**Background**
An integrator of subsea services inspects oil and gas pipelines from outside, for cracks in girth welds and for wall loss. Divers can't reach most of these lines. He needs a tethered inspection ROV that carries an ultrasonic scanner for 12 to 18 inch pipe, and he fits each one to one customer's line. He needs six a year.

**Goals**
- Scan pipes of 324 to 457 mm outside diameter, coating included: at least 450 mm along the pipe and once round without a gap, one turn taking 10 s at most.
- Carry the customer's own probe head, up to 3 kg.
- Dock on a pipe with 350 mm of clear water beneath it.
- Hold station in a current of 1 knot from any side.
- Float level, within 5 kg of neutral.
- If the tether is cut, stay still first, then let go of the pipe unaided.
- Leave a free port for a customer's extra sensor.

**Constraints**
- Seawater, to 1,000 m.
- No metal may touch the pipe's coating.
- Deck cradle: 2.6 m long, 1.1 m wide, 1.1 m high. Deck crane: 500 kg in air.
- The integrator's tether is 20 mm thick. It brings 3 kV, 400 Hz, three-phase, an earth and one optical fibre. The whole system may draw 7.5 kW continuously.
- The scanner must come off as a unit and fit his other vehicles: twenty-four M10 on a 550 mm circle round a 456 mm opening. Scanner and vehicle each have their own anodes, which this joint must not connect.
- Build cost: 300,000 euros at most, with no tooling that six a year can't repay.

# The design

## What the pipe asks

The pipe has no free end, so the scanner must open, close round it and still carry a probe past the joint. Pipe radius runs from 162 to 229 mm. At 1,000 m the sea presses with 1,025 × 9.81 × 1,000 = 10.1 MPa. Side on, a knot of current pushes with ½ × 1,025 × 0.51² × 1.2 × 2.0 m² = 320 N.

| Way round the pipe | Verdict |
|---|---|
| Crawler on the pipe | Winds its lead round the pipe and loses position when it slips |
| Arm on a hovering vehicle | The current moves the probe, and the arm must reach behind the pipe |
| Rotating split ring | The whole ring needs bearings and drags its leads |
| Fixed split rings, with a bridge that orbits | Chosen: only the bridge moves |

## A mouth for an 18 inch pipe

Each end frame is a fixed spine and one jaw, hinged at the top rear. The jaw's inner corner lies 537 + 250 = 787 mm from the hinge. At 40° the mouth is 2 × 787 × sin 20° = 538 mm; at 30° it would be 407 and the pipe would not pass. Two jaws would need more hinges and a track in three pieces.

A solid ring 52 mm thick between radii 250 and 457 weighs 65 kg, or 129 kg for both frames. That spoils the crane limit. Over the same ring, two 6 mm plates 40 apart weigh 15 kg before windows are cut, and foam between them carries part of the weight in water.

One cylinder in each frame opens the jaw: 491 mm² × 5 MPa = 2,455 N. The lever is shortest with the jaw open, 100 mm, so the pair gives 491 N m. Half of a 150 kg scanner, 0.6 m from the hinge, would ask 441 N m in air.

## Gripping without forcing the jaw open

Three rams in each frame, 120° apart, centre the scanner. Their pads travel from radius 238 to 150. Each pushes with 1,470 N at 30 bar; with friction of 0.2, six pads hold 1.8 kN against the current's 320 N.

The jaw's ram tries to open it with up to 1,720 N × 0.535 m = 920 N m. Held by its cylinder alone, that is 6.8 kN on 290 mm², or 235 bar of trapped oil. So a hydraulic bolt passes through a tapered dowel at the lower split, where the force is only 920 / 0.955 = 963 N.

Pads and shoe are acetal, and PP fenders at radius 236 meet the docking pipe before the shoe's stop at 242.

## The bridge and its drives

Both tracks have 300 teeth of module 2; a 24-tooth pinion gives 12.5 to 1. A cross shaft with a pinion at each ring stops skew. Rollers hold the bridge from both sides of each ring.

| Axis | Needs | Gets |
|---|---|---|
| Orbit | about 17 kg × 9.81 × 0.33 m = 55 N m in air, less in water | 5 N m × 12.5 = 62.5, about 59 after losses |
| Along the pipe | about 35 N of friction | 200 N counted on; without friction, 1 N m on a screw of 10 mm lead would give 2π × 1 / 0.01 = 628 N |
| Probe lift | light, steady contact | 18 to 54 N from two springs |

At the orbit's peak of 115 N m a tooth carries 115 / 0.3 = 383 N, about 383 / (14 × 2 × 0.34) = 40 MPa in the pinion. Two 16 mm bars guide the carriage. The shoe's face travels from radius 148 to 242.

The bridge's leads lie in an energy chain that reverses in a drum beside the left frame. This allows 370°, then the bridge must turn back. A slip ring would turn endlessly, but would have to open with the jaw.

## Dry housings and oil-filled ones

An air-filled motor would put 100 bar across its shaft seal. Thrusters, scan motors and junction box are therefore filled with oil, half a bar above the sea. The cost aim decides the scan motors: ordinary gear motors in turned cans, not deep-rated units.

Electronics need air. Two pods of 150 mm tube have a 10 mm wall at the seal seats: 2 × 10.1 × 75² / (75² − 65²) = 81 MPa, a third of 6061's yield.

## The vehicle

Four level thrusters stand at 45° and two lift. Each has 6 N m at 1,500 rpm, 942 W. An ideal 200 mm ducted propeller would give (4 × 1,025 × 0.0314 × 942²)^⅓ = 485 N; I count on 300. Sideways the four give at most 4 × 300 × 0.71 = 850 N; two of them then run in reverse, which is weaker.

The lift thrusters stand under wells in the float, about 400 mm aft of the centre of gravity, since the scanner fills the bow. That costs trim in heave.

Plain foam won't bear 10 MPa. The floats and the frames' cores are therefore syntactic foam, which is glass microspheres in hard epoxy, of 365 kg/m³ and rated to 1,000 m. Their 284 litres weigh 104 kg; plain foam of 150 kg/m³ would weigh 43 and leave the vehicle 64 kg light.

An acetal ring and insulating bushes at the 550 circle keep the two sets of anodes apart there.

## Making six a year

No piece that we make is cast or moulded. One cylinder serves jaws and rams, eight in all; one pinion serves five places.

| Pieces | Material | Process, and what it asks |
|---|---|---|
| Frame, star, mount and bow plates | 6061-T6 | Laser-cut flat; fits reamed afterwards |
| Track halves | 6061-T6 | Routed, then hobbed in pairs as one wheel; two dowels restore the circle |
| Blocks, brackets, bridge ends | 6061-T6 | Milled, mostly from two sides |
| Barrels, piston rods, thruster shafts, pins | stainless 316 | Turned |
| Glands, rod eyes | phosphor bronze | Turned; milled |
| Thruster housings, motor cans | 6061-T6 | Turned from solid |
| Side frames, deck, skids, drum | PP | Routed from plate |
| Ducts, propellers | PA12 | Sintered, so blades need no mould |
| Pads, rollers, shoe | acetal | Milled or turned |
| Floats, frames' cores | syntactic foam | Routed from blocks by the foam's maker, to our drawings |

Motors, lead screw, bearings, seals, hydraulic power unit, flow dividers, probes, electronic modules, connectors, transformer and anodes are bought.

## Cables, assembly and service

The tether ends in the junction box. A transformer between the skids makes 300 V DC for the vehicle pod, and a link cable feeds the scanner pod. Hoses run along the frames' inner faces and cross to the jaw at the hinge.

Six thrusters at 3.8 A and 2.2 A for the rest would take 300 V × 25 A = 7.5 kW before the transformer's losses, and 52 A in short peaks. So the surface controller reads the tether's power and holds the six drives to 20.8 A between them. The vehicle then takes 300 × 23 = 6.9 kW, which leaves 8% of the 7.5 kW for the losses. Holding station stays below the limit: four level thrusters take 15.2 A, and the two lift thrusters at half thrust 2 × 3.8 × 0.5^1.5 = 2.7 A.

Cylinders, motors, thrusters and pods are built on the bench. The frames are stacked and joined by beams, the bridge is lowered on to the tracks, and its roller bars are screwed on from inside. The finished scanner bolts to the vehicle. Each pod's left cap draws out with its chassis, and jacking screws free it from its seals; on the vehicle's pod the right cap is unplugged first.

## Check against the brief

| Target | Verdict |
|---|---|
| Pipes of 324 to 457 mm | Met: pads reach radius 150 to 238, shoe 148 to 242 |
| 450 mm along, once round | Met: 500 mm, 370° |
| A turn in 10 s | Met on motor speed: 120 / 12.5 = 9.6 rpm, 6.3 s |
| 3 kg head | To be tested: the orbit's margin is small in air. Under a 324 mm pipe the springs give about 23 N against the head's 29 N in air, so stiffer ones must be sized to its weight in water |
| 350 mm beneath the pipe | Met only when level: 457 − 162 = 295 mm. The 55 left are used up by 1.7° of pitch at the stern, which holding down 3 kg of lift already causes (29 × 0.4 / 400); the ballast must be trimmed closer |
| 1 knot | To be tested, with the power limit on: at most 850 N against 320, plus 3.2 N for each metre of tether held across the current, whose length has to be set |
| Neutral and level | To be tested: 464 kg of water displaced − 461 kg = about 3 kg light |
| Release after tether loss | To be tested: brake and check valves hold everything still for ten minutes, then the 38 Wh battery parks the bridge, frees rams and locks, and opens the jaw. Leaving isn't solved: the vehicle's lift hooks the spine's lower lip, 250 − 177 = 73 mm high, under the pipe, and a way off has to be worked out |
| Free port | Met: two, blanked; a sensor's connector and leads are still to be added |
| 1,000 m | Met in part, by sum and rating: pods at a third of yield under 10.1 MPa, motors in oil, foam rated to 1,000 m. Probes, flasher and power unit still need a depth rating, and the scan motors' encoders and brake a test in oil at that pressure |
| No metal on the coating | Met when gripped; missed on a crooked approach, which can bring a frame's bare edge against the pipe |
| Cradle | Met: 2.36 × 0.96 × 0.95 m, jaw shut |
| 500 kg | Met by the listed masses: about 461 kg, 464 with a head; to be weighed |
| Tether, 7.5 kW | Gland for 20 mm: met. Power not shown: the limit on the thruster drives gives 6.9 kW, and the 0.6 left must cover transformer and tether. Their losses have to be worked out, and the limit lowered if they are greater |
| Scanner comes off, bolt circle | Missed as a unit: the scanner's electronics pod sits on the vehicle and must be moved across separately. Met for the joint, where acetal keeps the two sets of anodes apart; the earth wires in the link and scan motor cables lead round it and must be isolated |
| 300,000 euros | Not costed, so quotes must be gathered and summed; flat plates, shared cylinders and pinions, and ordinary motors serve it |

One weak spot remains in flight. Half lift thrust pitches the vehicle: 300 N × 0.4 m against a righting moment of 400 N m is 17°. Full thrust would give 37°, so heave is flown at half. To cure it, the lift thrusters must move to the centre of gravity, or a pair be added ahead of it.

## Not yet fit for coated pipe or a second vehicle

The model that follows also lacks two changes:

- The scanner's electronics pod must move to the scanner's mount plate. A place clear of the bridge, and the trim, have to be worked out.
- Plastic guards must cover the metal edges that a pipe can reach in the open mouth. In the frames' bore they must stay behind the fenders, which leaves them less than 250 − 236 = 14 mm. At the lower split the jaw shuts to within 1 mm of the spine, and its steel dowel stands 30 mm out, so room for guards there has to be worked out.

Both hold up its release, as do the open points above.

design.py (build123d, millimetres) builds the pieces and their assembly, and ends with product, the parts list, where each made piece names the folder of its shop programs. Part 1 of 5:

FILE: design.py
"""Ultrasonic pipe scanner for 12 to 18 inch subsea pipe, on the nose of its inspection vehicle.

x runs along the pipe, y aft, z up. Angles round the pipe count from dead ahead, upward and aft.
A part that faces the pipe is laid out in u (round the pipe) and v (outward from its axis).
"""
import math
from collections import defaultdict
from contextlib import contextmanager

from build123d import *


# ---- Standard parts
PITCH = {3: 0.5, 4: 0.7, 5: 0.8, 6: 1, 8: 1.25, 10: 1.5, 12: 1.75, 16: 2}
CLEAR = {3: 3.4, 4: 4.5, 5: 5.5, 6: 6.6, 8: 9, 10: 11, 12: 13.5}
HEAD = {3: 5.5, 4: 7, 5: 8.5, 6: 10, 8: 13, 10: 16, 12: 18}
NUT = {6: (10, 5.2, 7), 8: (13, 6.8, 9.2), 10: (16, 8.4, 11.4)}  # across flats, hexagon, overall
WASHER = {5: (5.3, 10, 1), 6: (6.4, 12, 1.6), 8: (8.4, 16, 1.6), 10: (10.5, 20, 2)}
BIG_WASHER = {6: (6.4, 18, 1.6), 8: (8.4, 24, 2), 10: (10.5, 30, 2.5)}
FOAM_WASHER, SEAL_WASHER = (8.4, 40, 3), (4.5, 7, 1)
# Screws with captive washers, ISO 10644: thread, length, washer
SEMS = {(5, 16): WASHER[5], (5, 20): WASHER[5], (6, 16): BIG_WASHER[6], (6, 20): WASHER[6], (8, 25): WASHER[8],
        (8, 35): BIG_WASHER[8], (8, 45): BIG_WASHER[8], (8, 60): BIG_WASHER[8]}
CSK_D, CSK_SINK = 13.6, 0.08  # countersink for ISO 10642 M6
BEARING_PRESS, BUSH_PRESS, SEAL_PRESS = 0.01, 0.04, 0.08  # interference: k5 and N7 seats; bushes and seals are sold oversize
BUSH_PLAY, BEARING_SLIP = 0.16, 0.02  # a bush keeps 0.12 once pressed in, and its acetal swells by 0.01
CORD, GROOVE_W, GROOVE_DEEP = 2.5, 3.3, 2  # O-rings of 2.5, squeezed 20%
PORT_D, PORT_PITCH = 8, 1  # oil ports M8 x 1, sealed on the fittings' taper threads
FITTING_L, ELBOW_H = 19, 7
PLUG_D, PLUG_PITCH, PLUG_THREAD, PLUG_L = 12, 1.5, 14, 42  # bulkhead connectors M12 x 1.5
BIG_PLUG_D, BIG_PLUG_L, BLEED_HEAD = 20, 58, (12, 4)  # power connectors M20 x 1.5; bleed plugs M8 x 1
FITTED_BOLT = (10, 50, 8, 13, 16, 7)  # ISO 7379 in reamed holes: shoulder and its length, thread and its length, head and its height

# ---- End frames
FRAME_R, BORE_R = 457, 250
AXIS_Z = FRAME_R
PLATE_T, CORE_T = 6, 40
FRAME_T = CORE_T + 2 * PLATE_T
INNER_X = 407
OUTER_X = INNER_X + FRAME_T
SPLIT, SPLIT_GAP = 135, 0.5
JAW_MID, SPINE_MID = SPLIT - 90, SPLIT + 90
BACK_Y, HEEL_Y, HEEL_Z = 442, 270, -340
NODE_R, NODE_STEP = 435, 30
JAW_NODES = [JAW_MID + NODE_STEP * k for k in range(-2, 3)]
SPINE_NODES = [SPINE_MID + NODE_STEP * k for k in range(-2, 3)]
ROD_NODES = [15, 105, 255, 285]
BAND_R, RIM_R, KNOT_R, BAR_W, WINDOW_R = 320, 420, 296, 22, 6
SPACER_D, CORE_CORNER, PIN_L = 16, 7, FRAME_T + 0.5
NODE_D, STANDOFF_SPIGOT, STANDOFF_BORE = 11, 5, 8.5  # reamed node holes centre the standoffs
FENDER_R, FENDER_BACK, FENDER_T, FENDER_SPAN, FENDER_BOLTS = 236, 300, CORE_T, 72, (180, 210, 240)  # the pipe lands here when docking
HINGE, LOBE_R = (380, 380), 58
HINGE_D, KNUCKLE_R, KNUCKLE_STEP = 20, 32, 1.6
HINGE_BUSH = (HINGE_D, 23, 16.5, 30, 1.5)  # bore, outside, length, flange, flange thickness
KNUCKLE_BOX = (386, 438, 250)  # front, back, foot
KNUCKLE_BOLTS = [(400, 284), (422, 316)]
JAW_OPEN, JAW_LEVER, LEVER_DIP, CYLINDER_LEAN = 40, 140, 6, 21
BLOCK_R, BLOCK_L, BLOCK_W, SOCKET_W, SOCKET_BOLT, BLOCK_PITCH = 418, 62, 32, 50, 38, 40  # blocks that meet at the split
DOWEL_D, DOWEL_L, CROSS_PIN, SWITCH_GAP, SWITCH_L = 20, 30, (6, 36), 0.8, 30
LOCK_AT, LOCK_D, LOCK_THREAD, LOCK_DEEP, LOCK_L, LOCK_STROKE = 14, 10, 20, 12, 60, 25  # the bolt that locks the dowel
LOCK_PORTS = (10 - LOCK_L, -20)  # shoot, withdraw

# ---- Beams, rods and mount
BEAM_AT = {"brow": 60, "chin": -30, "keel": 240}
BEAM_V, BEAM_T, BEAM_W, FLARE_W, FLARE_L, FLARE_RUN, BEAM_EDGE = 420, 20, 100, 164, 45, 25, 3
BEAM_SKIN, BEAM_FLANGE, BEAM_RIB = 5, 8, 80  # pockets underneath
CLEAT_T, CLEAT_L, CLEAT_H, CLEAT_SCREWS, CLEAT_BOLTS = 25, 150, 30, (-62, 0, 62), (-35, 35)
TAB_W, TAB_L, TAB_T, TAB_PITCH, TAB_SCREW, TAB_SEAT = 80, 62, 15, 50, 9, 8
ROD_D, ROD_THREAD, ROD_FLATS, ROD_FLAT_AT, ROD_FLAT_L = 16, 22, 14, 10, 12
MOUNT_T, MOUNT_BORE, MOUNT_D, MOUNT_PCD, MOUNT_BOLTS = 10, 456, 640, 550, 24  # vehicle interface: twenty-four M10 on 550
TOP_HAT = (10.2, 13, 9.5, 22, 6)  # pressed in, it insulates a screw from the mount plate: bore, hole, length, flange, flange thickness
BUTTON_HEAD = (17.5, 5.5, 21, 2)  # ISO 7380-2 M10: dome and its height, flange and its thickness
MOUNT_ANODES = [(-208, 275), (208, 275)]
MOUNT_CLEATS, MOUNT_FOOT = (230, -255), -372
LINK_PIVOT, LINK_L, LINK_DIP = (270, -205), 74, 15
HEEL_X, HEEL_L, HEEL_H, HEEL_TOP, HEEL_RELIEF = 440, 300, 220, -228, (430, 45)  # carries part of the scanner's weight
HEEL_SCREWS, HEEL_GRIP, HEEL_WINDOW = [(-265, -320), (265, -320)], 105, 70

# ---- Guide rings, star and cable drum
MODULE, RING_TEETH, PINION_TEETH, BACKLASH = 2, 300, 24, 0.15
RING_BORE_R, TRACK_R, RING_W, TEETH_W, RING_GAP = 270, 295, 32, 14, 0.1
RING_BOLT_R, RING_BOLTS, RING_SEAT = 283, [-75, -45, -15, 15, 45, 75], 7
RING_DOWELS, RING_PIN, RING_LEAD = (-83, 83), (6, 20), 0.5
RING_SLOT = (8, 6.02)  # length and width of the slot for each half's second dowel
STANDOFF_L, VALLEY_R, STAR_RING_R, STAR_BAR = 56, 362, 302, 24
STAR_X = -INNER_X + STANDOFF_L + PLATE_T
DRUM_R, DRUM_H, DRUM_WALL, DRUM_FLOOR, CHEEK_T, CHEEK_R = 380, 40, 6, 6, 10, 374
CHAIN_R, CHAIN_BEND, CHAIN, CHAIN_ROOM, CHAIN_PITCH = 264, 35, (15, 36), (10.5, 30), 20  # inner run, bend; height and width outside and inside
CHAIN_OUT, GUIDE_WALL = CHAIN_R + 2 * CHAIN_BEND, (342, 347)  # the outer run lies against the wall
LOOP_AT, CHAIN_END, CHAIN_FOOT, LEAD_WAY = 243, 157, (316, 159), (144.5, 22)  # the foot's radius and angle; the gap's angle and width
TOW_AT, TOW_D, TOW_T = (28, 261), 10, 9

# ---- Hydraulic cylinder, for the jaw and the rams; z = 0 at the gland's shoulder
CYL_D, CYL_BORE, CYL_ROD, STROKE, PISTON_L = 34, 25, 16, 88, 14
NOSE_D, NOSE_L, GLAND_HEAD, GLAND_THREAD, GLAND_L, GLAND_BORE, FINE = 30, 16, 16, 28, 41, 17.5, 1.5
CYL_FLOOR = -GLAND_L - STROKE - PISTON_L
FRONT_PORT, REAR_PORT, CYL_EYE, CYL_END = -GLAND_HEAD / 2, CYL_FLOOR - 7, CYL_FLOOR - 19, CYL_FLOOR - 31
ROD_SHOULDER, ROD_STUD, EYE_REACH, CLEVIS_D, JAW_RESERVE = NOSE_L + 2, 13.5, 28, 12, 4.4
CLEVIS_STUD, WIPER, GUIDE_RING = 13, (CYL_ROD, 22, 4), (22, 4)
SHIM_T, GLAND_FLATS, DRIVER_SLOT = 1, 32, 2  # shims are peeled until the ports line up, 12 degrees a leaf
ROD_SEAL_Z, PISTON_SEAL_Z, GUIDE_RING_Z, GLAND_SEAL_Z = 6, CYL_FLOOR + 4, CYL_FLOOR + 10, -GLAND_L + 4

# ---- Centring rams, which lie between the lattice plates
RAM_AT = [40, 160, 280]
PAD_R, PAD_T, PAD_GROOVE, PAD_SEAT, PAD_EDGE, PAD_SCREWS = 238, 12, 12, 4.5, 5, (-16, 16)
YOKE_L, YOKE_W, YOKE_T = 72, 38, 14
YOKE_V = PAD_R + PAD_T + YOKE_T
RAM_V = YOKE_V + ROD_SHOULDER
BRACKET_U, LEG_U, LEG_H, BRACKET_BOLTS = (-33, 52), 22, 36, [(-24, -8), (42, -8), (42, 26)]  # u, and v from the shoulder
BRACKET_W, BRACKET_LEAD = CORE_T - 0.5, 1
GUIDE_U, GUIDE_D, HOSE_U, HOSE_V = 29, 8, -CYL_D / 2 - ELBOW_H, 394
RAM_SLOT = [(-37.5, 200), (54, 200), (54, 324), (37, 340), (37, 385), (21, 405), (21, 530), (-37.5, 530)]  # through the core

# ---- Bridge and carriage; x counts from the middle between the rings
BRIDGE_AT, CARRIAGE_AT, TRAVEL, ORBIT, PARKED = 129, -41, 500, 185, 66
PARK_POST, PARK_REACH, PARK_R = (20, 54), 42, 412.5  # the park switch looks at the top of the right bridge end
BRIDGE_X = (STAR_X + INNER_X) / 2
RING_FACE = INNER_X - RING_W - BRIDGE_X
END_T, END_OUT, END_FOOT = 12, RING_FACE - 4, 268
END_IN = END_OUT - END_T
END_OUTLINE = [(-86, END_FOOT), (-125, 246), (-162, 246), (-190, 275), (-182, 322), (-92, 396), (-36, 410),
               (36, 410), (88, 354), (168, 304), (162, END_FOOT), (130, 246), (96, 246), (92, END_FOOT)]
BAR_U, BAR_V, BAR_D, BAR_SPIGOT = 68, 330, 16, 12
MESH_R = MODULE * (RING_TEETH + PINION_TEETH) / 2
MESH_AT = 22 * 360 / RING_TEETH  # either side of the bridge's middle
X_MOTOR_V = BAR_V + MODULE * PINION_TEETH
OUTER_ROLLER_D, OUTER_ROLLER_AT, INNER_ROLLER_D, INNER_ROLLER_AT, ROLLER_L, ROLLER_PLAY = 28, 17, 24, 15, 31.5, 0.2
AXLE_D, AXLE_L = 8, 25  # ISO 7379 shoulder screw
KEEPER_L, KEEPER_H, KEEPER_SCREWS, CABLE_SLOTS, CABLE_SLOT_W, CABLE_V = 164, 28, (-42, 42), (-26, -13, 0), 6, 262
TRAY_U, TRAY_V, TRAY_W, TRAY_H, TRAY_T, TRAY_TAB, TRAY_SCREWS, TRAY_SCREW_H = 120, 269, 46, 24, 2, 34, (-9, 9), 17
TRAY_HOLE, TRAY_SMALL, TRAY_PITCH, TRAY_HOLES, TRAY_RELIEF = 26, 8, 42, 15, 16
SHAFT_D, SHAFT_FLAT, PINION_W, HUB_D, HUB_L = 10, 4, 16, 22, 9
SHAFT_BUSH = (SHAFT_D, 12, 10, 18, 1)
PINION_X = END_OUT + SHAFT_BUSH[4] + 0.2
SHAFT_END = PINION_X + PINION_W + HUB_L
SCREW_D, SCREW_LEAD, NUT_D, NUT_SCREWS = 14, 10, 22, (-17, 17)
THRUST_WASHER, SCREW_PLAY = (10.1, 18, 1), 0.1  # the screw is located at its pinion and floats 2 at the far end
CAN_D, CAN_BORE, CAN_DEEP, CAN_END, CAN_LIP = 56, 48, 160, 16, 5
FLANGE_D, FLANGE_PCD, FLANGE_SPIGOT, FLANGE_T, PILOT_D, PILOT_L = 76, 66, 16, 6, 28, 10
MOTOR_D, MOTOR_L, BRAKE_L, MOTOR_PCD, MOTOR_SEAT = 45, 112, 18, 36, 12
CAN_SEAL_Z, MOTOR_BEARING_Z = 5.5, 18
MOTOR_SHAFT = SHAFT_D - BEARING_SLIP  # 10 f7, which slides through its support bearing
FLANGE_FACE = FLANGE_SPIGOT + FLANGE_T
CAN_FLOOR = FLANGE_SPIGOT - CAN_DEEP
CAN_PORTS, CAN_BLEED = (-11, 12), (-16, 4)  # plug, oil
OIL_AT, OIL_L, BUTTON_ANODE = (-78, 376), 140, (36, 20)
CARRIAGE_T, CARRIAGE_L, CARRIAGE_H, SLEEVE_D, SLEEVE_L = 40, 172, 34, 26, 108
SPLITTER_SCREWS, SPLITTER_T, PROBE_TOP = (-26, 26), 12, 34
BAR_BUSH = (BAR_D, 18, 17, 24, 1)
BUFFER_L = END_IN - TRAVEL / 2 - SLEEVE_L / 2 - BAR_BUSH[4]
PROBE_V, PROBE_LIFT, PROBE_ROCK = 148, 94, 8  # pipes of 305 to 457; the shoe retreats 6 behind the fenders
SHOE_L, SHOE_W, SHOE_H, SHOE_PIN, PROBE_D, WELD_PROBES, MAP_PROBES = 144, 42, 28, 20, 12, (-31, 31), (-46, 46)
SHOE_RAMP, SHOE_LAND, SHOE_SOLE, TUNNEL_H, WATER_PATH = 15, (24, 53), 18, 5, 8  # it stands on two lands astride the weld
FORK_W, FORK_L, FORK_T, FORK_CHEEK, FORK_GAP, FORK_ARM, ROCKER_L = 24, 108, 8, 7, 1.77, (5, 15), 55
FORK_TOP = SHOE_H + FORK_GAP + FORK_T
POST_U, POST_D, POST_HEAD, POST_BUSH_D, POST_FLANGE, POST_SEAT = 42, 12, (16, 4), 20, (26, 3), 6
CARRIAGE_FOOT = BAR_V - CARRIAGE_H / 2
POST_L = CARRIAGE_FOOT + POST_SEAT - PROBE_V - FORK_ARM[1]
POST_NOSE = CARRIAGE_FOOT - PROBE_V - FORK_ARM[1] - PROBE_LIFT
POST_STUD = FORK_ARM[1] - FORK_ARM[0] - 0.3
SPRING_D, SPRING_WIRE, SPRING_COILS, SPRING_FREE = 23.5, 1.4, 16, 195  # 18 to 54 N on the shoe
SPRING_L = CARRIAGE_FOOT - POST_FLANGE[1] - PROBE_V - FORK_ARM[1]

# ---- Hydraulic supply on the mount plate
POWER_Z, POWER_D, POWER_L, POWER_SCREWS = -345, 84, 340, [(x, z) for x in (-130, 130) for z in (-15, 15)]
POWER_PLUG_L, POWER_FEEDS, POWER_JAW, POWER_LOCK = 40, (60, 90), (-14, 14), (-24, 24)  # ports
DIVIDER_IN, DIVIDER_OUT = (22, 4), [(y, z) for z in (20, 0, -20) for y in (-9, 9)]  # ports
POWER_Y = BACK_Y - 6 - POWER_D / 2
DIVIDER_X, DIVIDER_Z, DIVIDER, DIVIDER_SCREWS = 185, -265, (60, 46, 66), (-20, 20)

# ---- Vehicle; heights count from the pipe axis
SIDE_X, SIDE_T, BOW_Y, STERN_Y, SIDE_TOP, SIDE_FOOT = 445, 25, BACK_Y + 2 * MOUNT_T, 1872, 372, -220
SIDE_WINDOWS = [[(560, -130), (1030, -130), (1110, 130), (680, 130), (560, 0)], [(1130, -130), (1700, -130), (1790, -40), (1790, 130), (1210, 130)]]
BOW_CLEATS = (120, -120)
CROSS_W, CROSS_H, MAIN_H, CROSS_HOLES, CROSS_SCREWS = 50, 25, 50, (-370, -330, -90, 0, 90, 330, 370), (-13, 13)
FLOAT_Z, FLOAT_H, FLOAT_X, FLOAT_FRONT, FLOAT_REAR, FLOAT_EDGE, FLOAT_BROW, FLOAT_CORNER = 200, 200, 443, 775, 1905, 25, 90, 60
WELL_X, WELL_Y, WELL_D, WELL_EDGE = 240, 1365, 280, 10
NOTCH_Y, NOTCH_W, NOTCH_MOUTH = 1775, 170, 270
SLOT_Y, SLOT_L, SLOT_W = 1345, 340, 90
SHELF_Y, SHELF_Z, LIFT_Y, REAR_Y, FLOAT_ROD_X, REAR_ROD_X, FLOAT_SEAT = 590, 148, 1050, 1835, 330, 370, 13
FLOAT_HOLE, FLOAT_SEAT_D, BAND_WAY = 22, 44, (110, 20, 5)
BEACON_AT, BEACON_D, BEACON_DEEP = (-215, 892), 40, 70
BOW_FLOAT, BOW_FLOAT_Y, BOW_KEEL, BOW_KEEL_H = (750, 295, 85), 670, [(95, 735), (135, 830), (230, 965)], 115  # between the bow thrusters
NOSE_FLOAT, NOSE_FOOT, NOSE_WINDOW, NOSE_SCREWS = (830, 275, 90), -140, (300, 20), [(-345, -100), (345, -100)]
DECK_Z, DECK_T, DECK_BARS, DECK_BOLTS = -175, 20, (560, 1130, 1740), (-330, 0, 330)
DECK_TOP = DECK_Z + DECK_T
ANODES_AT, ANODE_PITCH, ANODE_H = [(-330, 1010), (330, 1010)], 110, 30
SKID_X, SKID_T, SKID_RAIL, SKID_BOLT_WINDOW = 330, 40, 30, (70, 50)
SKID_TOP = DECK_Z - CROSS_H
SKID = [(850, -AXIS_Z), (FLOAT_REAR, -AXIS_Z), (FLOAT_REAR, SKID_TOP), (1000, SKID_TOP), (790, -340), (790, -400)]
SKID_WINDOW = [(1080, -400), (1640, -400), (1640, -260), (1220, -260)]
TRANSFORMER, TRANSFORMER_AT = (2 * SKID_X - SKID_T, 200, 120), (1800, -315)  # it ties the skids together
TRANSFORMER_SCREWS, TRANSFORMER_PLUGS = [(-75, 0), (75, 0), (0, -40), (0, 40)], (60, -60)  # 3 kV in, 300 V out
WEIGHT, WEIGHT_Y, WEIGHT_PITCH, WEIGHTS = (340, 150, 15), 25, 240, 4  # trim plates under the transformer
TANK_Y, TANK_AXIS, TANK_D, TANK_L, TANK_SCREWS, TANK_PORTS = 1205, 55, 90, 200, (-60, 60), (-22, 0, 22)  # oil for thrusters and junction box
BOX_Y, BOX, BOX_WALL, BOX_FOOT, LID_T, GASKET_T = 1400, (140, 190, 58), 12, 108, 8, 2
GASKET_SET, BOX_OIL, BOX_EARTH = 1.7, (38, -55), (-35, -20)  # the gasket is squeezed 15%
BOX_SCREWS = [(x, y) for x in (-63, 63) for y in (-87, 0, 87)] + [(0, -89), (0, 89)]
BOX_FLOOR, TERMINAL_Y, TERMINAL_PITCH, TERMINAL_H = 14, 45, 80, 24
GLAND_D, TETHER_GLAND_L, BOX_FIBRE, BOX_MAINS, BOX_BLEED = 25, 50, (0, -55), (0, 55), (-38, -55)  # tether gland M25 x 1.5
CAMERA, LAMP, LAMP_X, LENS_Y, HANGER = (70, 140), (56, 100), 90, 505, 10  # diameter and length
SLING_Y, SLING_W = 745, 50
LIFT_W, LIFT_WEB, LIFT_HOLE, EYE_D = 40, 60, 60, 16  # eye bolts DIN 580 M16; the web between their posts
LIFT_POCKET = (LIFT_W + 4, LIFT_WEB + 10)  # in the float
LIFT_CORNER = 1.5

# ---- Thruster; z = 0 at the housing's front face
HOUSING_D, HOUSING_L, HOUSING_WALL, SNOUT_D, SNOUT_L = 104, 125, 18, 44, 22
STATOR_D, STATOR_L, STATOR_Z, STATOR_BORE, ROTOR_BORE = 85, 60, -30, 63, 30
THRUST_BEARING, RACE_R, END_PLAY = (15, 32, 9), 10.2, 0.3  # 6002
SEAL_TRACK, COLLAR, HUB_PROUD = 14.94, (36, 4), 0.6  # the bearing passes over the track; the washer bears on the hub, clear of the shaft
CAP_BLEED, CAP_EARTH = (32, 50), (28, 0)  # radius and angle
CAP_SPIGOT, CAP_T, CAP_PCD, CAP_PLUG, DUCT_PCD = 18, 12, 94.5, 28, 72
PROP_D, PROP_PITCH, PROP_Z, PROP_HUB, PROP_BORE, BLADES, BLADE_EDGE = 200, 160, 36, 40, 12, 4, 1.4
CAP_SEAL_Z, DRIVE_PIN_Z, DRIVE_PIN_L, PINCH_Y = 6 - HOUSING_L, PROP_Z + 5, 28, 71
BLADE_ROWS = [(16, 34, 7), (40, 50, 6), (62, 62, 5), (82, 60, 4), (PROP_D / 2 - 2, 34, 3)]  # radius, chord, thickness
DUCT_D, DUCT_BORE, DUCT_FROM, DUCT_TO, SPIDER_T = 236, 206, 12, 104, 10
CLAMP_T, CLAMP_R, CLAMP_LEG, CLAMP_FOOT, CLAMP_SCREWS, CLAMP_Z, CLAMP_EAR, CLAMP_SLIT = 20, 64, 135, 76, (-25, 25), -95, 20, 6.6
VECTOR, FRONT_THRUSTER, REAR_THRUSTER = 45, (225, 675), (300, 1610)  # the bow jets leave through the front windows
FOOT_PLATE, FOOT_BOLTS = (100, 130, 8), [(x, y) for x in (-35, 35) for y in (-50, 50)]
HANGER_Y = WELL_Y - CLAMP_LEG - CROSS_W / 2

# ---- Electronics pods; z along the pod
POD_D, POD_L, POD_BORE, POD_SEAT, POD_CAP_T, POD_SPIGOT, POD_PCD = 150, 506, 128, 130, 12, 22, 140
POD_CORD, POD_GROOVES, POD_PORT_R, POD_PORTS, BIG_PORT = 3.53, (-7, -15.5), 44, 8, 4
LEAK_PROBE, LEAK_AT = (12, 6, 4), -55
SCANNER_POD_X, SADDLE_X, SADDLE_T, SADDLE_W, SADDLE_RISE, BAND_X, BAND_TAIL = 55, 170, 25, 90, 15, (-125, 60), 70
BAND_T, TIE_T = 0.6, 2
CHASSIS_T, CHASSIS_W, CHASSIS_L, CHASSIS_SCREWS = 8, POD_BORE - 0.8, 426, [(-14, 18), (14, 18)]
FOOT, FOOT_SCREWS, EARTH_AT, SADDLE_SEAT = (44, 12, 22), [(-5.5, 6), (5.5, 6)], (0, 38), 5
DRIVE, CONVERTER, PROCESSOR, RELAY = (44, 76, 22), (70, 110, 22), (80, 120, 30), (44, 76, 34)  # width, length, height
BATTERY, POD_SOCKET = (70, 160, 22), (14, 70, 16)
DRIVES_AT = [(x, s) for s in (95, 180, 265) for x in (-24, 24)]
RELAYS_AT, BATTERY_AT, SOCKET_AT = [(-24, 368), (24, 368)], (0, 222), (0, 417)
CONVERTER_AT, PROCESSOR_AT, BOARD_AT, MODULE_EAR, MODULE_BASE = (0, 368), (0, 235), (0, 105), 4, 2.5
BOARD, BOARD_HOLES, BOARD_LIFT = (80, 110, 1.6), [(x, y) for x in (-35, 35) for y in (-50, 50)], 8
BOARD_PLUGS = {"supply": (-22, 46), "modules": (-8, -46), "bus": (-33, -27), "sensor": (-33, -8), **{k: (29, 52 - 20 * k) for k in (1, 2, 3, 4)}}

UP = (Align.CENTER, Align.CENTER, Align.MIN)
DOWN = (Align.CENTER, Align.CENTER, Align.MAX)
CUT = Mode.SUBTRACT


# ---- Layout and feature helpers
def sin(degrees):
    return math.sin(math.radians(degrees))


def cos(degrees):
    return math.cos(math.radians(degrees))


def spot(angle, v, u=0):
    """(y, z) of the place v out from the pipe axis at that angle, and u further round."""
    return (-v * cos(angle) + u * sin(angle), v * sin(angle) + u * cos(angle))


def polar(r, angle):
    return (r * cos(angle), r * sin(angle))


def on_bridge(r, angle):
    """(u, v) of the place at radius r, so many degrees from the bridge's middle."""
    return (r * sin(angle), r * cos(angle))


def facing(at, normal):
    """The place at a point whose z points along the normal."""
    return Plane(origin=at, z_dir=normal).location


def half_section(*points):
    """The face to revolve about z, through (radius, z) or (radius, z, chamfer)."""
    corners = []
    for before, point, after in zip(points[-1:] + points[:-1], points, points[1:] + points[:1]):
        here = Vector(point[:2])
        corners += [here + (Vector(to[:2]) - here).normalized() * point[2] for to in (before, after)] if len(point) > 2 else [here]
    with BuildSketch(Plane.XZ) as section:
        with BuildLine():
            Polyline(*corners, close=True)
        make_face()
    return section.sketch


def groove(r, z, deep=GROOVE_DEEP, width=GROOVE_W):
    """Points of a groove about z in a face of radius r, in rising z."""
    return [(r, z - width / 2), (r - deep, z - width / 2), (r - deep, z + width / 2), (r, z + width / 2)]


def outline(*points):
    Polygon(*points, align=None)


def bar(a, b, width, mode=Mode.ADD):
    """A round-ended bar from a to b in the open sketch."""
    SlotCenterPoint((Vector(a) + Vector(b)) / 2, b, width, mode=mode)


def holes(d, points):
    with Locations(*points):
        Circle(d / 2, mode=CUT)


def drilled(d, depth):
    """A blind hole with its drill point, down z of the open Locations."""
    Cylinder(d / 2, depth, align=DOWN, mode=CUT)
    with Locations((0, 0, -depth)):
        Cone(0, d / 2, 0.3 * d, align=DOWN, mode=CUT)


def tapped(d, depth, pitch=None, drill=None):
    """A blind thread, drilled three pitches deeper, or as deep as drill."""
    pitch = pitch or PITCH[d]
    drilled(round(d - pitch + 0.01, 1), drill or depth + 3 * pitch)
    Cylinder(d / 2, depth, align=DOWN, mode=CUT)


def bored(d, depth):
    Cylinder(d / 2, depth, align=DOWN, mode=CUT)


def hexagon(flats, z, height):
    with BuildSketch(Plane.XY.offset(z)) as section:
        RegularPolygon(flats / 2, 6, major_radius=False)
    extrude(section.sketch, height)


def driver_slot(z, across):
    with Locations((0, 0, z)):
        Box(across, DRIVER_SLOT, DRIVER_SLOT, align=DOWN, mode=CUT)


def sector(inner, outer, start, end):
    """A piece of a ring, from one angle to the other."""
    with BuildSketch() as shape:
        with BuildLine():
            for r in (inner, outer):
                CenterArc((0, 0), r, start, end - start)
            for angle in (start, end):
                Line(polar(inner, angle), polar(outer, angle))
        make_face()
    return shape.sketch


def tooth_half_angle(teeth, r):
    """Half the angle that an involute tooth of 20 degrees takes at radius r."""
    pitch_r = MODULE * teeth / 2
    base_r = pitch_r * cos(20)
    involute = lambda radius: math.tan(a := math.acos(min(base_r / radius, 1))) - a
    return math.degrees((math.pi * MODULE / 2 - BACKLASH) / (2 * pitch_r) + involute(pitch_r) - involute(r))


def rounded(sketch, radius, least=700):
    """The larger faces of a sketch, with their corners rounded."""
    faces = [face for face in sketch.faces() if face.area > least]
    return [Face(face.outer_wire().offset_2d(-radius).offset_2d(radius)) for face in faces]


JAW_PIN = (HINGE[0] - JAW_LEVER * cos(LEVER_DIP), HINGE[1] - JAW_LEVER * sin(LEVER_DIP))
CYLINDER_SHUT = ROD_SHOULDER + EYE_REACH + JAW_RESERVE - CYL_EYE
BASE_PIN = (JAW_PIN[0] + CYLINDER_SHUT * sin(CYLINDER_LEAN), JAW_PIN[1] - CYLINDER_SHUT * cos(CYLINDER_LEAN))
LOWER_SPLIT = SPLIT + 180
Y_MOTOR, CROSS_SHAFT = on_bridge(MESH_R, -MESH_AT), on_bridge(MESH_R, MESH_AT)
OUTER_ROLLERS = [on_bridge(TRACK_R + OUTER_ROLLER_D / 2 + ROLLER_PLAY, s * OUTER_ROLLER_AT) for s in (-1, 1)]
INNER_ROLLERS = [on_bridge(RING_BORE_R - INNER_ROLLER_D / 2 - ROLLER_PLAY, s * INNER_ROLLER_AT) for s in (-1, 1)]
MOUNT_CLEAT_Y = BACK_Y - CLEAT_H / 2
CLEAT_X = INNER_X - CLEAT_T / 2
CHAIN_X = DRUM_FLOOR - INNER_X
TOW_ANGLE = BRIDGE_AT + math.degrees(math.atan2(*TOW_AT))
TOW_L = BRIDGE_X - END_OUT - CHAIN_X - CHAIN[1] - TOW_T


def ring_bolts(mid):
    return [spot(mid + a, RING_BOLT_R) for a in RING_BOLTS]


def ring_dowels(mid):
    return [spot(mid + a, RING_BOLT_R) for a in RING_DOWELS]


def dowel_seats(first, second):
    """In the open sketch: a round hole locates a ring half, and a slot that points at that hole clocks it."""
    holes(RING_PIN[0], [first])
    with Locations(second):
        SlotOverall(*RING_SLOT, rotation=math.degrees(math.atan2(second[1] - first[1], second[0] - first[0])), mode=CUT)


def cleat_bolts(beam):
    return [spot(BEAM_AT[beam], BEAM_V - CLEAT_H / 2, u) for u in CLEAT_BOLTS]


def mount_bolts(z):
    return [(MOUNT_CLEAT_Y, z + u) for u in CLEAT_BOLTS]


def bracket_bolts(ram):
    return [spot(ram, RAM_V + v, u) for u, v in BRACKET_BOLTS]


def hose_hole(ram):
    return spot(ram, RAM_V - REAR_PORT, HOSE_U)


def block_bolts(u):
    return [spot(LOWER_SPLIT, BLOCK_R + s * BLOCK_PITCH / 2, u) for s in (-1, 1)]


def spacers(body):
    """Every bolt that passes a core does so in a tube, so that it clamps metal."""
    if body == "jaw":
        return [spot(a, NODE_R) for a in JAW_NODES] + ring_bolts(JAW_MID) + cleat_bolts("brow") + cleat_bolts("chin")
    mount = mount_bolts(MOUNT_CLEATS[1]) + mount_bolts(MOUNT_CLEATS[0])[:1]
    return [spot(a, NODE_R) for a in SPINE_NODES] + ring_bolts(SPINE_MID) + cleat_bolts("keel") + mount


def thruster_places():
    """Where each level thruster's clamp stands, and how far its axis is swung from dead aft."""
    return [((s * x, y), s * swing) for (x, y), swing in ((FRONT_THRUSTER, -VECTOR), (REAR_THRUSTER, VECTOR)) for s in (-1, 1)]


# ---- End frames, drawn flat: x is aft, y is up
def jaw_outline():
    tangent = SPLIT - math.degrees(math.acos((FRAME_R - LOBE_R) / math.hypot(*HINGE)))
    with BuildSketch() as shape:
        Circle(FRAME_R)
        outline((0, 0), HINGE, Vector(HINGE) + Vector(spot(tangent, LOBE_R)), spot(tangent, FRAME_R))
        with Locations(Location(spot(JAW_MID, SPLIT_GAP), 45)):
            Rectangle(1400, 700, align=(Align.CENTER, Align.MAX), mode=CUT)
        with Locations(HINGE):
            Circle(LOBE_R)
        Circle(BORE_R, mode=CUT)
    return shape.sketch


def spine_outline():
    shoulder = HINGE[1] - LOBE_R * cos(45)
    with BuildSketch() as shape:
        Circle(FRAME_R)
        outline((0, 0), (0, -FRAME_R), (HEEL_Y, -FRAME_R), (BACK_Y, HEEL_Z), (BACK_Y, shoulder), (shoulder, shoulder))
        with Locations((BACK_Y, 0)):
            Rectangle(100, 800, align=(Align.MIN, Align.CENTER), mode=CUT)
        fillet(shape.vertices().filter_by(lambda v: v.X > HEEL_Y - 1 and v.Y < HEEL_Z + 1), 40)
        with Locations(Location(spot(SPINE_MID, SPLIT_GAP), 45)):
            Rectangle(1400, 700, align=(Align.CENTER, Align.MIN), mode=CUT)
        holes(2 * LOBE_R + 4, [HINGE])
        Circle(BORE_R, mode=CUT)
    return shape.sketch


def lattice_bars(nodes):
    """Takes the zigzag between the rim and the inner band out of the open sketch of windows."""
    for node in nodes:
        for s in (-1, 1):
            bar(spot(node, NODE_R), spot(node + s * NODE_STEP / 2, KNOT_R), BAR_W, CUT)
    Circle(BAND_R, mode=CUT)


def beam_pad(beam):
    v = BEAM_V - CLEAT_H / 2
    bar(spot(BEAM_AT[beam], v + 10, -CLEAT_L / 2), spot(BEAM_AT[beam], v + 10, CLEAT_L / 2), CLEAT_H + 20, CUT)


def jaw_windows():
    with BuildSketch() as zone:
        Circle(RIM_R)
        outline((0, 0), (HINGE[0] - LOBE_R - 8, HINGE[1] - LOBE_R - 8), (HINGE[0] - LOBE_R - 8, RIM_R - 10), (0, RIM_R))
        with Locations(Location(spot(JAW_MID, BAR_W), 45)):
            Rectangle(1400, 700, align=(Align.CENTER, Align.MAX), mode=CUT)
        lattice_bars(JAW_NODES)
        bar(spot(SPLIT - NODE_STEP / 2, KNOT_R), JAW_PIN, BAR_W, CUT)
        bar(spot(JAW_NODES[-1], NODE_R), JAW_PIN, BAR_W, CUT)
        bar(JAW_PIN, HINGE, 2 * BAR_W, CUT)
        bar(spot(RAM_AT[0], KNOT_R), spot(RAM_AT[0] + 2, NODE_R), BAR_W + 8, CUT)
        bar(spot(LOWER_SPLIT, BLOCK_R, BLOCK_W / 2), spot(LOWER_SPLIT + NODE_STEP / 2, KNOT_R), 2 * BAR_W, CUT)
        beam_pad("brow")
        beam_pad("chin")
    return rounded(zone.sketch, WINDOW_R)


def spine_windows():
    back = BACK_Y - CLEAT_H - 2
    with BuildSketch() as zone:
        Circle(RIM_R)
        outline((0, 0), (0, -RIM_R), (HEEL_Y - 10, -RIM_R), (back, HEEL_Z + 20), (back, KNUCKLE_BOX[2] + 25), (KNUCKLE_BOX[2] + 25,) * 2)
        with Locations((back, 0)):
            Rectangle(100, 800, align=(Align.MIN, Align.CENTER), mode=CUT)
        with Locations(Location(spot(SPINE_MID, BAR_W), 45)):
            Rectangle(1400, 700, align=(Align.CENTER, Align.MIN), mode=CUT)
        lattice_bars(SPINE_NODES)
        bar(BASE_PIN, spot(SPLIT + NODE_STEP / 2, KNOT_R), 2 * BAR_W, CUT)
        bar(spot(SPLIT + NODE_STEP / 2, KNOT_R), (HINGE[0] - LOBE_R, HINGE[1] - LOBE_R - BAR_W), BAR_W, CUT)
        for corner in [(back, MOUNT_CLEATS[1]), (HEEL_Y + 80, HEEL_Z - 40)]:
            bar(spot(SPINE_MID, NODE_R), corner, BAR_W + 8, CUT)
        bar(spot(LOWER_SPLIT, BLOCK_R, -SOCKET_BOLT), spot(LOWER_SPLIT - NODE_STEP / 2, KNOT_R), 2 * BAR_W, CUT)
        beam_pad("keel")
    return rounded(zone.sketch, WINDOW_R)


def ram_slot(ram):
    Polygon(*[spot(ram, v, u) for u, v in RAM_SLOT[::-1]], align=None, mode=CUT)


def make_jaw_plate():
    with BuildPart() as part:
        with BuildSketch():
            add(jaw_outline())
            add(jaw_windows(), mode=CUT)
            holes(NODE_D, [spot(a, NODE_R) for a in JAW_NODES])
            holes(CLEAR[8], cleat_bolts("brow") + cleat_bolts("chin"))
            holes(FITTED_BOLT[0], block_bolts(BLOCK_W / 2))
            dowel_seats(*ring_dowels(JAW_MID)[::-1])
            holes(CLEAR[6], ring_bolts(JAW_MID))
            holes(CLEAR[8], bracket_bolts(RAM_AT[0]))
            holes(14, [hose_hole(RAM_AT[0])])
            holes(CLEVIS_D, [JAW_PIN])
            holes(HINGE_D, [HINGE])
        extrude(amount=PLATE_T)
    return part.part


def make_spine_plate():
    with BuildPart() as part:
        with BuildSketch():
            add(spine_outline())
            add(spine_windows(), mode=CUT)
            holes(NODE_D, [spot(a, NODE_R) for a in SPINE_NODES])
            holes(CLEAR[8], cleat_bolts("keel") + mount_bolts(MOUNT_CLEATS[0]) + mount_bolts(MOUNT_CLEATS[1]))
            holes(FITTED_BOLT[0], block_bolts(-SOCKET_BOLT) + KNUCKLE_BOLTS)
            dowel_seats(*ring_dowels(SPINE_MID))
            holes(CLEAR[6], ring_bolts(SPINE_MID))
            holes(CLEAR[8], bracket_bolts(RAM_AT[1]) + bracket_bolts(RAM_AT[2]))
            holes(14, [hose_hole(ram) for ram in RAM_AT[1:]])
            holes(CLEVIS_D, [BASE_PIN])
        extrude(amount=PLATE_T)
    return part.part


def make_core(face, body):
    with BuildPart() as part:
        with BuildSketch():
            add(Face(face.outer_wire().offset_2d(CORE_CORNER, Kind.INTERSECTION).offset_2d(-CORE_CORNER)))
            holes(SPACER_D + 0.5, spacers(body))
        extrude(amount=CORE_T)
    return part.part


def knuckle_back():
    """The knuckle's sloping rear face, from the hinge."""
    return [(KNUCKLE_BOX[1] - HINGE[0], -LOBE_R), polar(KNUCKLE_R, 20)]


def jaw_core_faces():
    """The jaw's core below and above its ram."""
    beside = Vector(JAW_PIN) - Vector(polar(26, CYLINDER_LEAN))
    with BuildSketch() as shape:
        add(jaw_outline())
        with Locations(Location(HINGE, JAW_OPEN + 3)):  # clears the knuckle when open
            Polygon((0, 0), (-LOBE_R, 0), (-LOBE_R, -90), *knuckle_back(), align=None, mode=CUT)
        holes(2 * KNUCKLE_R + 10, [HINGE])
        Polygon(beside, beside + Vector(polar(200, CYLINDER_LEAN - 90)), (BACK_Y, KNUCKLE_BOX[2]), HINGE, align=None, mode=CUT)  # room for the cylinder
        bar(JAW_PIN, HINGE, 56, CUT)
        ram_slot(RAM_AT[0])
        with Locations(Location(spot(LOWER_SPLIT, BLOCK_R + 20), 45)):  # room for the dowel block
            RectangleRounded(BLOCK_L + 56, 2 * BLOCK_W + 4, 7, mode=CUT)
    return shape.faces().filter_by(lambda face: face.area > 5000).sort_by(Axis.Y)


def make_chin_core():
    return make_core(jaw_core_faces()[0], "jaw")


def make_brow_core():
    return make_core(jaw_core_faces()[-1], "jaw")


def make_spine_core():
    """Between the spine's two rams; beyond them the frame is open for the jaw's cylinder and lock."""
    with BuildSketch() as shape:
        add(spine_outline())
        for ram in RAM_AT[1:]:
            ram_slot(ram)
        add(sector(FENDER_R, FENDER_BACK + 1, 180 - FENDER_BOLTS[1] - FENDER_SPAN / 2 - 0.5, 180 - RAM_AT[1]), mode=CUT)
    return make_core(shape.faces().sort_by(SortBy.AREA)[-1], "frame")


def make_fender():
    """It stands proud of the probe's stop and the roller bars, either side of the parked bridge."""
    middle = 180 - FENDER_BOLTS[1]
    with BuildPart() as part:
        with BuildSketch() as shape:
            add(sector(FENDER_R, FENDER_BACK, middle - FENDER_SPAN / 2, middle + FENDER_SPAN / 2))
            fillet(shape.vertices(), 12)
            holes(SPACER_D + 0.2, [spot(a, RING_BOLT_R) for a in FENDER_BOLTS])
        extrude(amount=FENDER_T)
    return part.part


def make_tube(bore, d, length):
    with BuildPart() as part:
        revolve(half_section((bore / 2, 0), (d / 2, 0, 0.5), (d / 2, length, 0.5), (bore / 2, length)), Axis.Z)
    return part.part


def make_core_spacer():
    return make_tube(CLEAR[8], SPACER_D, CORE_T)


def make_standoff():
    """Its spigots centre the star plate on the lattice plate."""
    bore, spigot, r, top = STANDOFF_BORE / 2, NODE_D / 2 - 0.02, ROD_D / 2, STANDOFF_L + STANDOFF_SPIGOT
    with BuildPart() as part:
        revolve(half_section((bore, -STANDOFF_SPIGOT), (spigot, -STANDOFF_SPIGOT, 0.3), (spigot, 0), (r, 0, 0.3), (r, STANDOFF_L, 0.3),
                             (spigot, STANDOFF_L), (spigot, top, 0.3), (bore, top)), Axis.Z)
    return part.part


def make_park_post():
    """It stands on a node of the right spine plate; x points at the pipe."""
    side, length = PARK_POST
    with BuildPart() as part:
        Box(side, side, length, align=UP)
        with Locations(facing((0, 0, 0), (0, 0, -1))):
            tapped(8, ROD_THREAD)
        with Locations(facing((side / 2, 0, PARK_REACH), (1, 0, 0))):
            bored(PORT_D, side)
    return part.part


def make_knuckle():
    front, back, foot = KNUCKLE_BOX
    with BuildPart() as part:
        with BuildSketch() as shape:
            with Locations(HINGE):
                Circle(KNUCKLE_R)
            outline((front, foot), (back, foot), *[Vector(HINGE) + Vector(corner) for corner in knuckle_back() + [polar(KNUCKLE_R, 195)]])
            fillet(shape.vertices().filter_by(lambda v: v.Y < HINGE[1] - LOBE_R + 1), 8)
            holes(HINGE_BUSH[1], [HINGE])
            holes(FITTED_BOLT[0], KNUCKLE_BOLTS)
            holes(CLEAR[8], mount_bolts(MOUNT_CLEATS[0])[1:])
        extrude(amount=CORE_T)
        with Locations((*HINGE, KNUCKLE_STEP), (*HINGE, CORE_T)):  # the jaw's lobes swing past here
            bored(2 * LOBE_R + 3, KNUCKLE_STEP)
    return part.part


def make_hinge_pin():
    r = HINGE_D / 2 - 0.025
    with BuildPart() as part:
        revolve(half_section((CLEAR[8] / 2, -PIN_L), (r, -PIN_L, 1), (r, 0), (15, 0), (15, 3, 0.5), (CLEAR[8] / 2, 3)), Axis.Z)
    return part.part


def make_clevis_pin():
    """Its nut clamps the washer on the shoulder, and leaves the plates unsqueezed."""
    r, shank = CLEVIS_D / 2 - 0.025, PIN_L
    with BuildPart() as part:
        revolve(half_section((0, 3), (9, 3, 0.5), (9, 0), (r, 0), (r, -shank, 0.5), (3.1, -shank), (3.1, -shank - 2), (4, -shank - 2),
                             (4, -shank - CLEVIS_STUD, 0.6), (0, -shank - CLEVIS_STUD)), Axis.Z)
    return part.part


def split_block(width, bolts):
    """x across the frame, y away from the split, z outward."""
    with BuildSketch(Plane.YZ) as shape:
        with Locations((width / 2, 0)):
            RectangleRounded(width, BLOCK_L, 3)
        holes(FITTED_BOLT[0], [(bolts, s * BLOCK_PITCH / 2) for s in (-1, 1)])
    return shape.sketch


def make_dowel_block():
    with BuildPart() as part:
        extrude(split_block(BLOCK_W, BLOCK_W / 2), CORE_T / 2, both=True)
        with Locations(facing((0, 0, 0), (0, -1, 0))):
            bored(DOWEL_D, BLOCK_W)
        with Locations(facing((CORE_T / 2, BLOCK_W / 2, 0), (1, 0, 0))):
            bored(CROSS_PIN[0], CORE_T)
    return part.part


def make_socket_block():
    with BuildPart() as part:
        extrude(split_block(SOCKET_W, SOCKET_BOLT), CORE_T / 2, both=True)
        with Locations(facing((0, 0, 0), (0, -1, 0))):
            drilled(DOWEL_D - 0.4, DOWEL_L + 1.5)
            bored(DOWEL_D, DOWEL_L + 0.8)
            bored(PORT_D, SOCKET_W)  # for the jaw switch
        with Locations(facing((0, LOCK_AT, -BLOCK_L / 2), (0, 0, -1))):
            tapped(LOCK_THREAD, LOCK_DEEP + 1, FINE, LOCK_DEEP + 3.5)
            bored(LOCK_D, BLOCK_L)
    return part.part


def make_dowel():
    """It tapers from 6 on, as it enters on an arc about the hinge; z = 0 on the split."""
    r = DOWEL_D / 2 - 0.02
    with BuildPart() as part:
        revolve(half_section((0, -BLOCK_W), (r, -BLOCK_W, 0.5), (r, 6), (r - 1, DOWEL_L - 8), (r - 3, DOWEL_L), (0, DOWEL_L)), Axis.Z)
        with Locations(facing((r, 0, -BLOCK_W / 2), (1, 0, 0))):
            bored(CROSS_PIN[0], DOWEL_D)
        with Locations(facing((0, r, LOCK_AT), (0, 1, 0))):
            bored(LOCK_D + 0.4, DOWEL_D)
    return part.part


# ---- Beams, rods and mount
def make_beam():
    end = INNER_X - 0.5
    quarter = [(end - FLARE_L - FLARE_RUN, BEAM_W / 2), (end - FLARE_L, FLARE_W / 2), (end, FLARE_W / 2)]
    side = [(-x, y) for x, y in quarter[::-1]] + quarter
    with BuildPart() as part:
        with BuildSketch() as shape:
            outline(*[(x, -y) for x, y in side], *side[::-1])
            fillet(shape.vertices(), 10)
        extrude(amount=BEAM_T)
        fillet(part.edges().group_by(Axis.Z)[-1], BEAM_EDGE)
        with BuildSketch():
            with GridLocations(end - FLARE_L + BEAM_RIB / 2, 0, 2, 1):
                RectangleRounded(end - FLARE_L - BEAM_RIB / 2, BEAM_W - 2 * BEAM_FLANGE, 10)
        extrude(amount=BEAM_T - BEAM_SKIN, mode=CUT)
        with Locations(*[(s * CLEAT_X, u, BEAM_T) for s in (-1, 1) for u in CLEAT_SCREWS]):
            CounterSinkHole(CLEAR[6] / 2, CSK_D / 2, counter_sink_angle=90)
        with Locations(*[facing((s * TAB_PITCH / 2, BEAM_W / 2, TAB_SCREW), (0, 1, 0)) for s in (-1, 1)]):
            tapped(6, 14)
    return part.part


def make_cleat():
    with BuildPart() as part:
        Box(CLEAT_T, CLEAT_L, CLEAT_H, align=DOWN)
        fillet(part.edges().filter_by(Axis.X), 2)
        with Locations(*[(0, u) for u in CLEAT_SCREWS]):
            tapped(6, 18)
        with Locations(*[facing((CLEAT_T / 2, u, -CLEAT_H / 2), (1, 0, 0)) for u in CLEAT_BOLTS]):
            bored(8, CLEAT_T)
    return part.part

def make_tab():
    with BuildPart() as part:
        with BuildSketch():
            RectangleRounded(TAB_W, TAB_L, 8, align=(Align.CENTER, Align.MIN))
        extrude(amount=TAB_T)
        with Locations(*[(s * TAB_PITCH / 2, TAB_SCREW, TAB_T) for s in (-1, 1)]):
            CounterBoreHole(CLEAR[6] / 2, 6.5, TAB_SEAT)
    return part.part


def make_rod(length):
    with BuildPart() as part:
        Cylinder(ROD_D / 2, length)
        with Locations(*[facing((0, 0, s * length / 2), (0, 0, s)) for s in (-1, 1)]):
            tapped(8, ROD_THREAD)
        with Locations(*[(k * (ROD_FLATS / 2 + 1), 0, s * (length / 2 - ROD_FLAT_AT)) for k in (-1, 1) for s in (-1, 1)]):
            Box(2, ROD_D, ROD_FLAT_L, mode=CUT)  # spanner flats
    return part.part


def make_tie_rod():
    return make_rod(INNER_X - STAR_X)


def make_hinge_rod():
    return make_rod(2 * (OUTER_X - PIN_L - BIG_WASHER[8][2]))


def mount_circle():
    return [polar(MOUNT_PCD / 2, (k + 0.5) * 360 / MOUNT_BOLTS) for k in range(MOUNT_BOLTS)]


def mount_ring(hole=CLEAR[10]):
    """The bore and bolt circle of the vehicle interface, in the open sketch."""
    Circle(MOUNT_BORE / 2, mode=CUT)
    holes(hole, mount_circle())


def anode_screws():
    return [(x + s * ANODE_PITCH / 2, z) for x, z in MOUNT_ANODES for s in (-1, 1)]


def mount_screws():
    return [(s * CLEAT_X, z + u) for s in (-1, 1) for z in MOUNT_CLEATS for u in CLEAT_SCREWS]


def hydraulics_screws():
    return [(x, POWER_Z + z) for x, z in POWER_SCREWS] + [(s * DIVIDER_X, DIVIDER_Z + z) for s in (-1, 1) for z in DIVIDER_SCREWS]


def make_mount_plate():
    """x to the right, y up, z toward the drum."""
    top, low = MOUNT_CLEATS
    with BuildPart() as part:
        with BuildSketch() as shape:
            Circle(MOUNT_D / 2)
            with Locations((0, top)):
                Rectangle(2 * INNER_X, CLEAT_L)
            with Locations((0, MOUNT_FOOT)):
                Rectangle(2 * INNER_X, low + CLEAT_L / 2 - MOUNT_FOOT, align=(Align.CENTER, Align.MIN))
            fillet(shape.vertices(), 12)
            mount_ring(TOP_HAT[1])
            holes(84, [(s * 315, top) for s in (-1, 1)])
            holes(44, [(s * 330, low - 55) for s in (-1, 1)])
            holes(CLEAR[10], [LINK_PIVOT])
            holes(CLEAR[8], HEEL_SCREWS + anode_screws())
        extrude(amount=MOUNT_T)
        with Locations(*[facing((*at, 0), (0, 0, -1)) for at in mount_screws() + hydraulics_screws()]):
            CounterSinkHole(CLEAR[6] / 2, CSK_D / 2, counter_sink_angle=90)
    return part.part


def make_isolating_ring():
    with BuildPart() as part:
        with BuildSketch():
            Circle(MOUNT_D / 2 - 15)
            mount_ring()
        extrude(amount=MOUNT_T)
    return part.part


def make_bow_plate():
    with BuildPart() as part:
        with BuildSketch() as shape:
            Circle(MOUNT_D / 2 - 15)
            Rectangle(2 * SIDE_X - 1, BOW_CLEATS[0] - BOW_CLEATS[1] + CLEAT_L)
            fillet(shape.vertices(), 12)
            mount_ring(10)
            holes(70, [(-350, 0), (350, 0)])
            holes(CLEAR[8], NOSE_SCREWS)
        extrude(amount=MOUNT_T)
        with Locations(*[(s * (SIDE_X - CLEAT_T / 2), z + u, MOUNT_T) for s in (-1, 1) for z in BOW_CLEATS for u in CLEAT_SCREWS]):
            CounterSinkHole(CLEAR[6] / 2, CSK_D / 2, counter_sink_angle=90)
    return part.part


def make_heel_float():
    """z = 0 underneath, y = 0 on the mount plate."""
    with BuildPart() as part:
        with BuildSketch() as plan:
            Rectangle(2 * HEEL_X, HEEL_L, align=(Align.CENTER, Align.MIN))
            fillet(plan.vertices().group_by(Axis.Y)[-1], 80)
            RectangleRounded(HEEL_RELIEF[0], 2 * HEEL_RELIEF[1], 12, mode=CUT)  # clears the bow plate
            with Locations(*[(x, HEEL_GRIP + HEEL_WINDOW / 2) for x, _ in HEEL_SCREWS]):
                RectangleRounded(HEEL_WINDOW, HEEL_WINDOW, 12, mode=CUT)
        extrude(amount=HEEL_H)
        with Locations(*[facing((x, 0, z - HEEL_TOP + HEEL_H), (0, -1, 0)) for x, z in HEEL_SCREWS]):
            bored(CLEAR[8], HEEL_GRIP)
    return part.part


def make_lifting_link():
    with BuildPart() as part:
        with BuildSketch():
            bar((0, 0), (LINK_L, 0), 40)
            with Locations((LINK_L, 0)):
                Circle(32)
            holes(CLEAR[10], [(0, 0)])
            holes(36, [(LINK_L, 0)])
        extrude(amount=MOUNT_T)
    return part.part


# ---- Half rings, each about its +x axis
def split_off(gap):
    with Locations((gap, 0)):
        Rectangle(1000, 1000, align=(Align.MAX, Align.CENTER), mode=CUT)


def make_ring_half():
    root, tip = MODULE * (RING_TEETH / 2 - 1.25), MODULE * (RING_TEETH / 2 + 1)
    flank = [(root, -1), (tip, -1), (tip, 1), (root, 1)]
    teeth = [polar(r, (k + 0.5) * 360 / RING_TEETH - 90 + s * tooth_half_angle(RING_TEETH, r)) for k in range(RING_TEETH // 2) for r, s in flank]
    with BuildPart() as part:
        with BuildSketch() as track:
            Circle(TRACK_R)
            Circle(RING_BORE_R, mode=CUT)
            split_off(RING_GAP)
            chamfer(track.vertices().filter_by(lambda v: v.X < 1), RING_LEAD)
        extrude(amount=RING_W - TEETH_W)
        with BuildSketch(Plane.XY.offset(RING_W - TEETH_W)) as rim:
            outline((0, -root), *teeth, (0, root))
            Circle(RING_BORE_R, mode=CUT)
            split_off(RING_GAP)
            chamfer(rim.vertices().filter_by(lambda v: v.X < 1 and abs(v.Y) < RING_BORE_R + 1), RING_LEAD)
        extrude(amount=TEETH_W)
        with Locations(*[(*polar(RING_BOLT_R, a), RING_W) for a in RING_BOLTS]):
            CounterBoreHole(CLEAR[6] / 2, 5.5, RING_SEAT)
        with Locations(*[polar(RING_BOLT_R, a) for a in RING_DOWELS]):
            Hole(RING_PIN[0] / 2)
    return part.part


def make_star_plate():
    tips = [a - JAW_MID for a in JAW_NODES]
    with BuildPart() as part:
        with BuildSketch():
            Circle(STAR_RING_R)
            for a in RING_BOLTS:
                bar(polar(RING_BOLT_R, a), polar(VALLEY_R, a), STAR_BAR + 6)
            for a in tips:
                for s in (-1, 1):
                    bar(polar(NODE_R, a), polar(VALLEY_R, a + s * NODE_STEP / 2), STAR_BAR)
            Circle(RING_BORE_R, mode=CUT)
            split_off(SPLIT_GAP)
            holes(NODE_D, [polar(NODE_R, a) for a in tips])
            dowel_seats(*[polar(RING_BOLT_R, a) for a in RING_DOWELS])
            holes(CLEAR[6], [polar(r, a) for a in RING_BOLTS for r in (RING_BOLT_R, VALLEY_R)])
        extrude(amount=PLATE_T)
    return part.part


def make_drum_half():
    """The cable chain rolls between the inner wall and the guide wall."""
    with BuildPart() as part:
        with BuildSketch():
            Circle(DRUM_R)
            Circle(BORE_R, mode=CUT)
            split_off(SPLIT_GAP)
            holes(19, [polar(math.hypot(*BASE_PIN), s * (45 + math.degrees(math.atan2(BASE_PIN[1], BASE_PIN[0])))) for s in (-1, 1)])  # clears the clevis pin's head
        extrude(amount=DRUM_H)
        with BuildSketch(Plane.XY.offset(DRUM_FLOOR)):
            for r, mode in ((DRUM_R - DRUM_WALL, Mode.ADD), (GUIDE_WALL[1], CUT), (GUIDE_WALL[0], Mode.ADD), (BORE_R + DRUM_WALL, CUT)):
                Circle(r, mode=mode)
            with PolarLocations(VALLEY_R, 1, SPINE_MID - LEAD_WAY[0]):  # the leads leave here
                Rectangle(2 * (VALLEY_R - CHAIN_OUT), LEAD_WAY[1])
        extrude(amount=DRUM_H, mode=CUT)
        with Locations(*[(*polar(RING_BOLT_R, a), DRUM_FLOOR) for a in RING_BOLTS]):
            CounterSinkHole(CLEAR[6] / 2, CSK_D / 2, counter_sink_angle=90)
        with Locations(facing((*polar(CHAIN_FOOT[0], SPINE_MID - CHAIN_FOOT[1]), 0), (0, 0, -1))):
            CounterSinkHole(CLEAR[6] / 2, CSK_D / 2, counter_sink_angle=90)
    return part.part


def make_drum_cheek():
    with BuildPart() as part:
        with BuildSketch():
            Circle(CHEEK_R)
            Circle(RING_BORE_R, mode=CUT)
            split_off(SPLIT_GAP)
            holes(CLEAR[6], [polar(VALLEY_R, a) for a in RING_BOLTS])
            holes(16, [polar(RING_BOLT_R, a) for a in RING_BOLTS])  # the ring's nuts seat on the star plate
        extrude(amount=CHEEK_T)
    return part.part


def make_drum_post():
    length = STANDOFF_L - CHEEK_T - DRUM_FLOOR
    with BuildPart() as part:
        revolve(half_section((0, -length), (7, -length, 0.5), (7, 0, 0.5), (0, 0)), Axis.Z)
        tapped(6, 18)
    return part.part


def make_tow_sleeve():
    return make_tube(CLEAR[5], TOW_D, TOW_L)


# ---- Hydraulic cylinder and rams
def make_barrel():
    r, bore, mouth = CYL_D / 2, CYL_BORE / 2, -GLAND_HEAD
    core = (GLAND_THREAD - FINE) / 2
    with BuildPart() as part:
        revolve(half_section((0, CYL_END), (r, CYL_END, 2), (r, mouth, 0.5), (GLAND_THREAD / 2, mouth), (GLAND_THREAD / 2, mouth - 12),
                             (core, mouth - 12), (core, mouth - 15), (bore, mouth - 17), (bore, CYL_FLOOR + 0.6), (bore - 0.2, CYL_FLOOR + 0.6),
                             (bore - 0.2, CYL_FLOOR), (0, CYL_FLOOR)), Axis.Z)
        with Locations(facing((0, r, REAR_PORT), (0, 1, 0))):
            tapped(PORT_D, 9, PORT_PITCH, r - 2)
        with Locations((0, 0, CYL_FLOOR)):
            drilled(12, 5)
        with Locations(facing((r, 0, CYL_EYE), (1, 0, 0))):
            bored(CLEVIS_D, CYL_D)
    return part.part
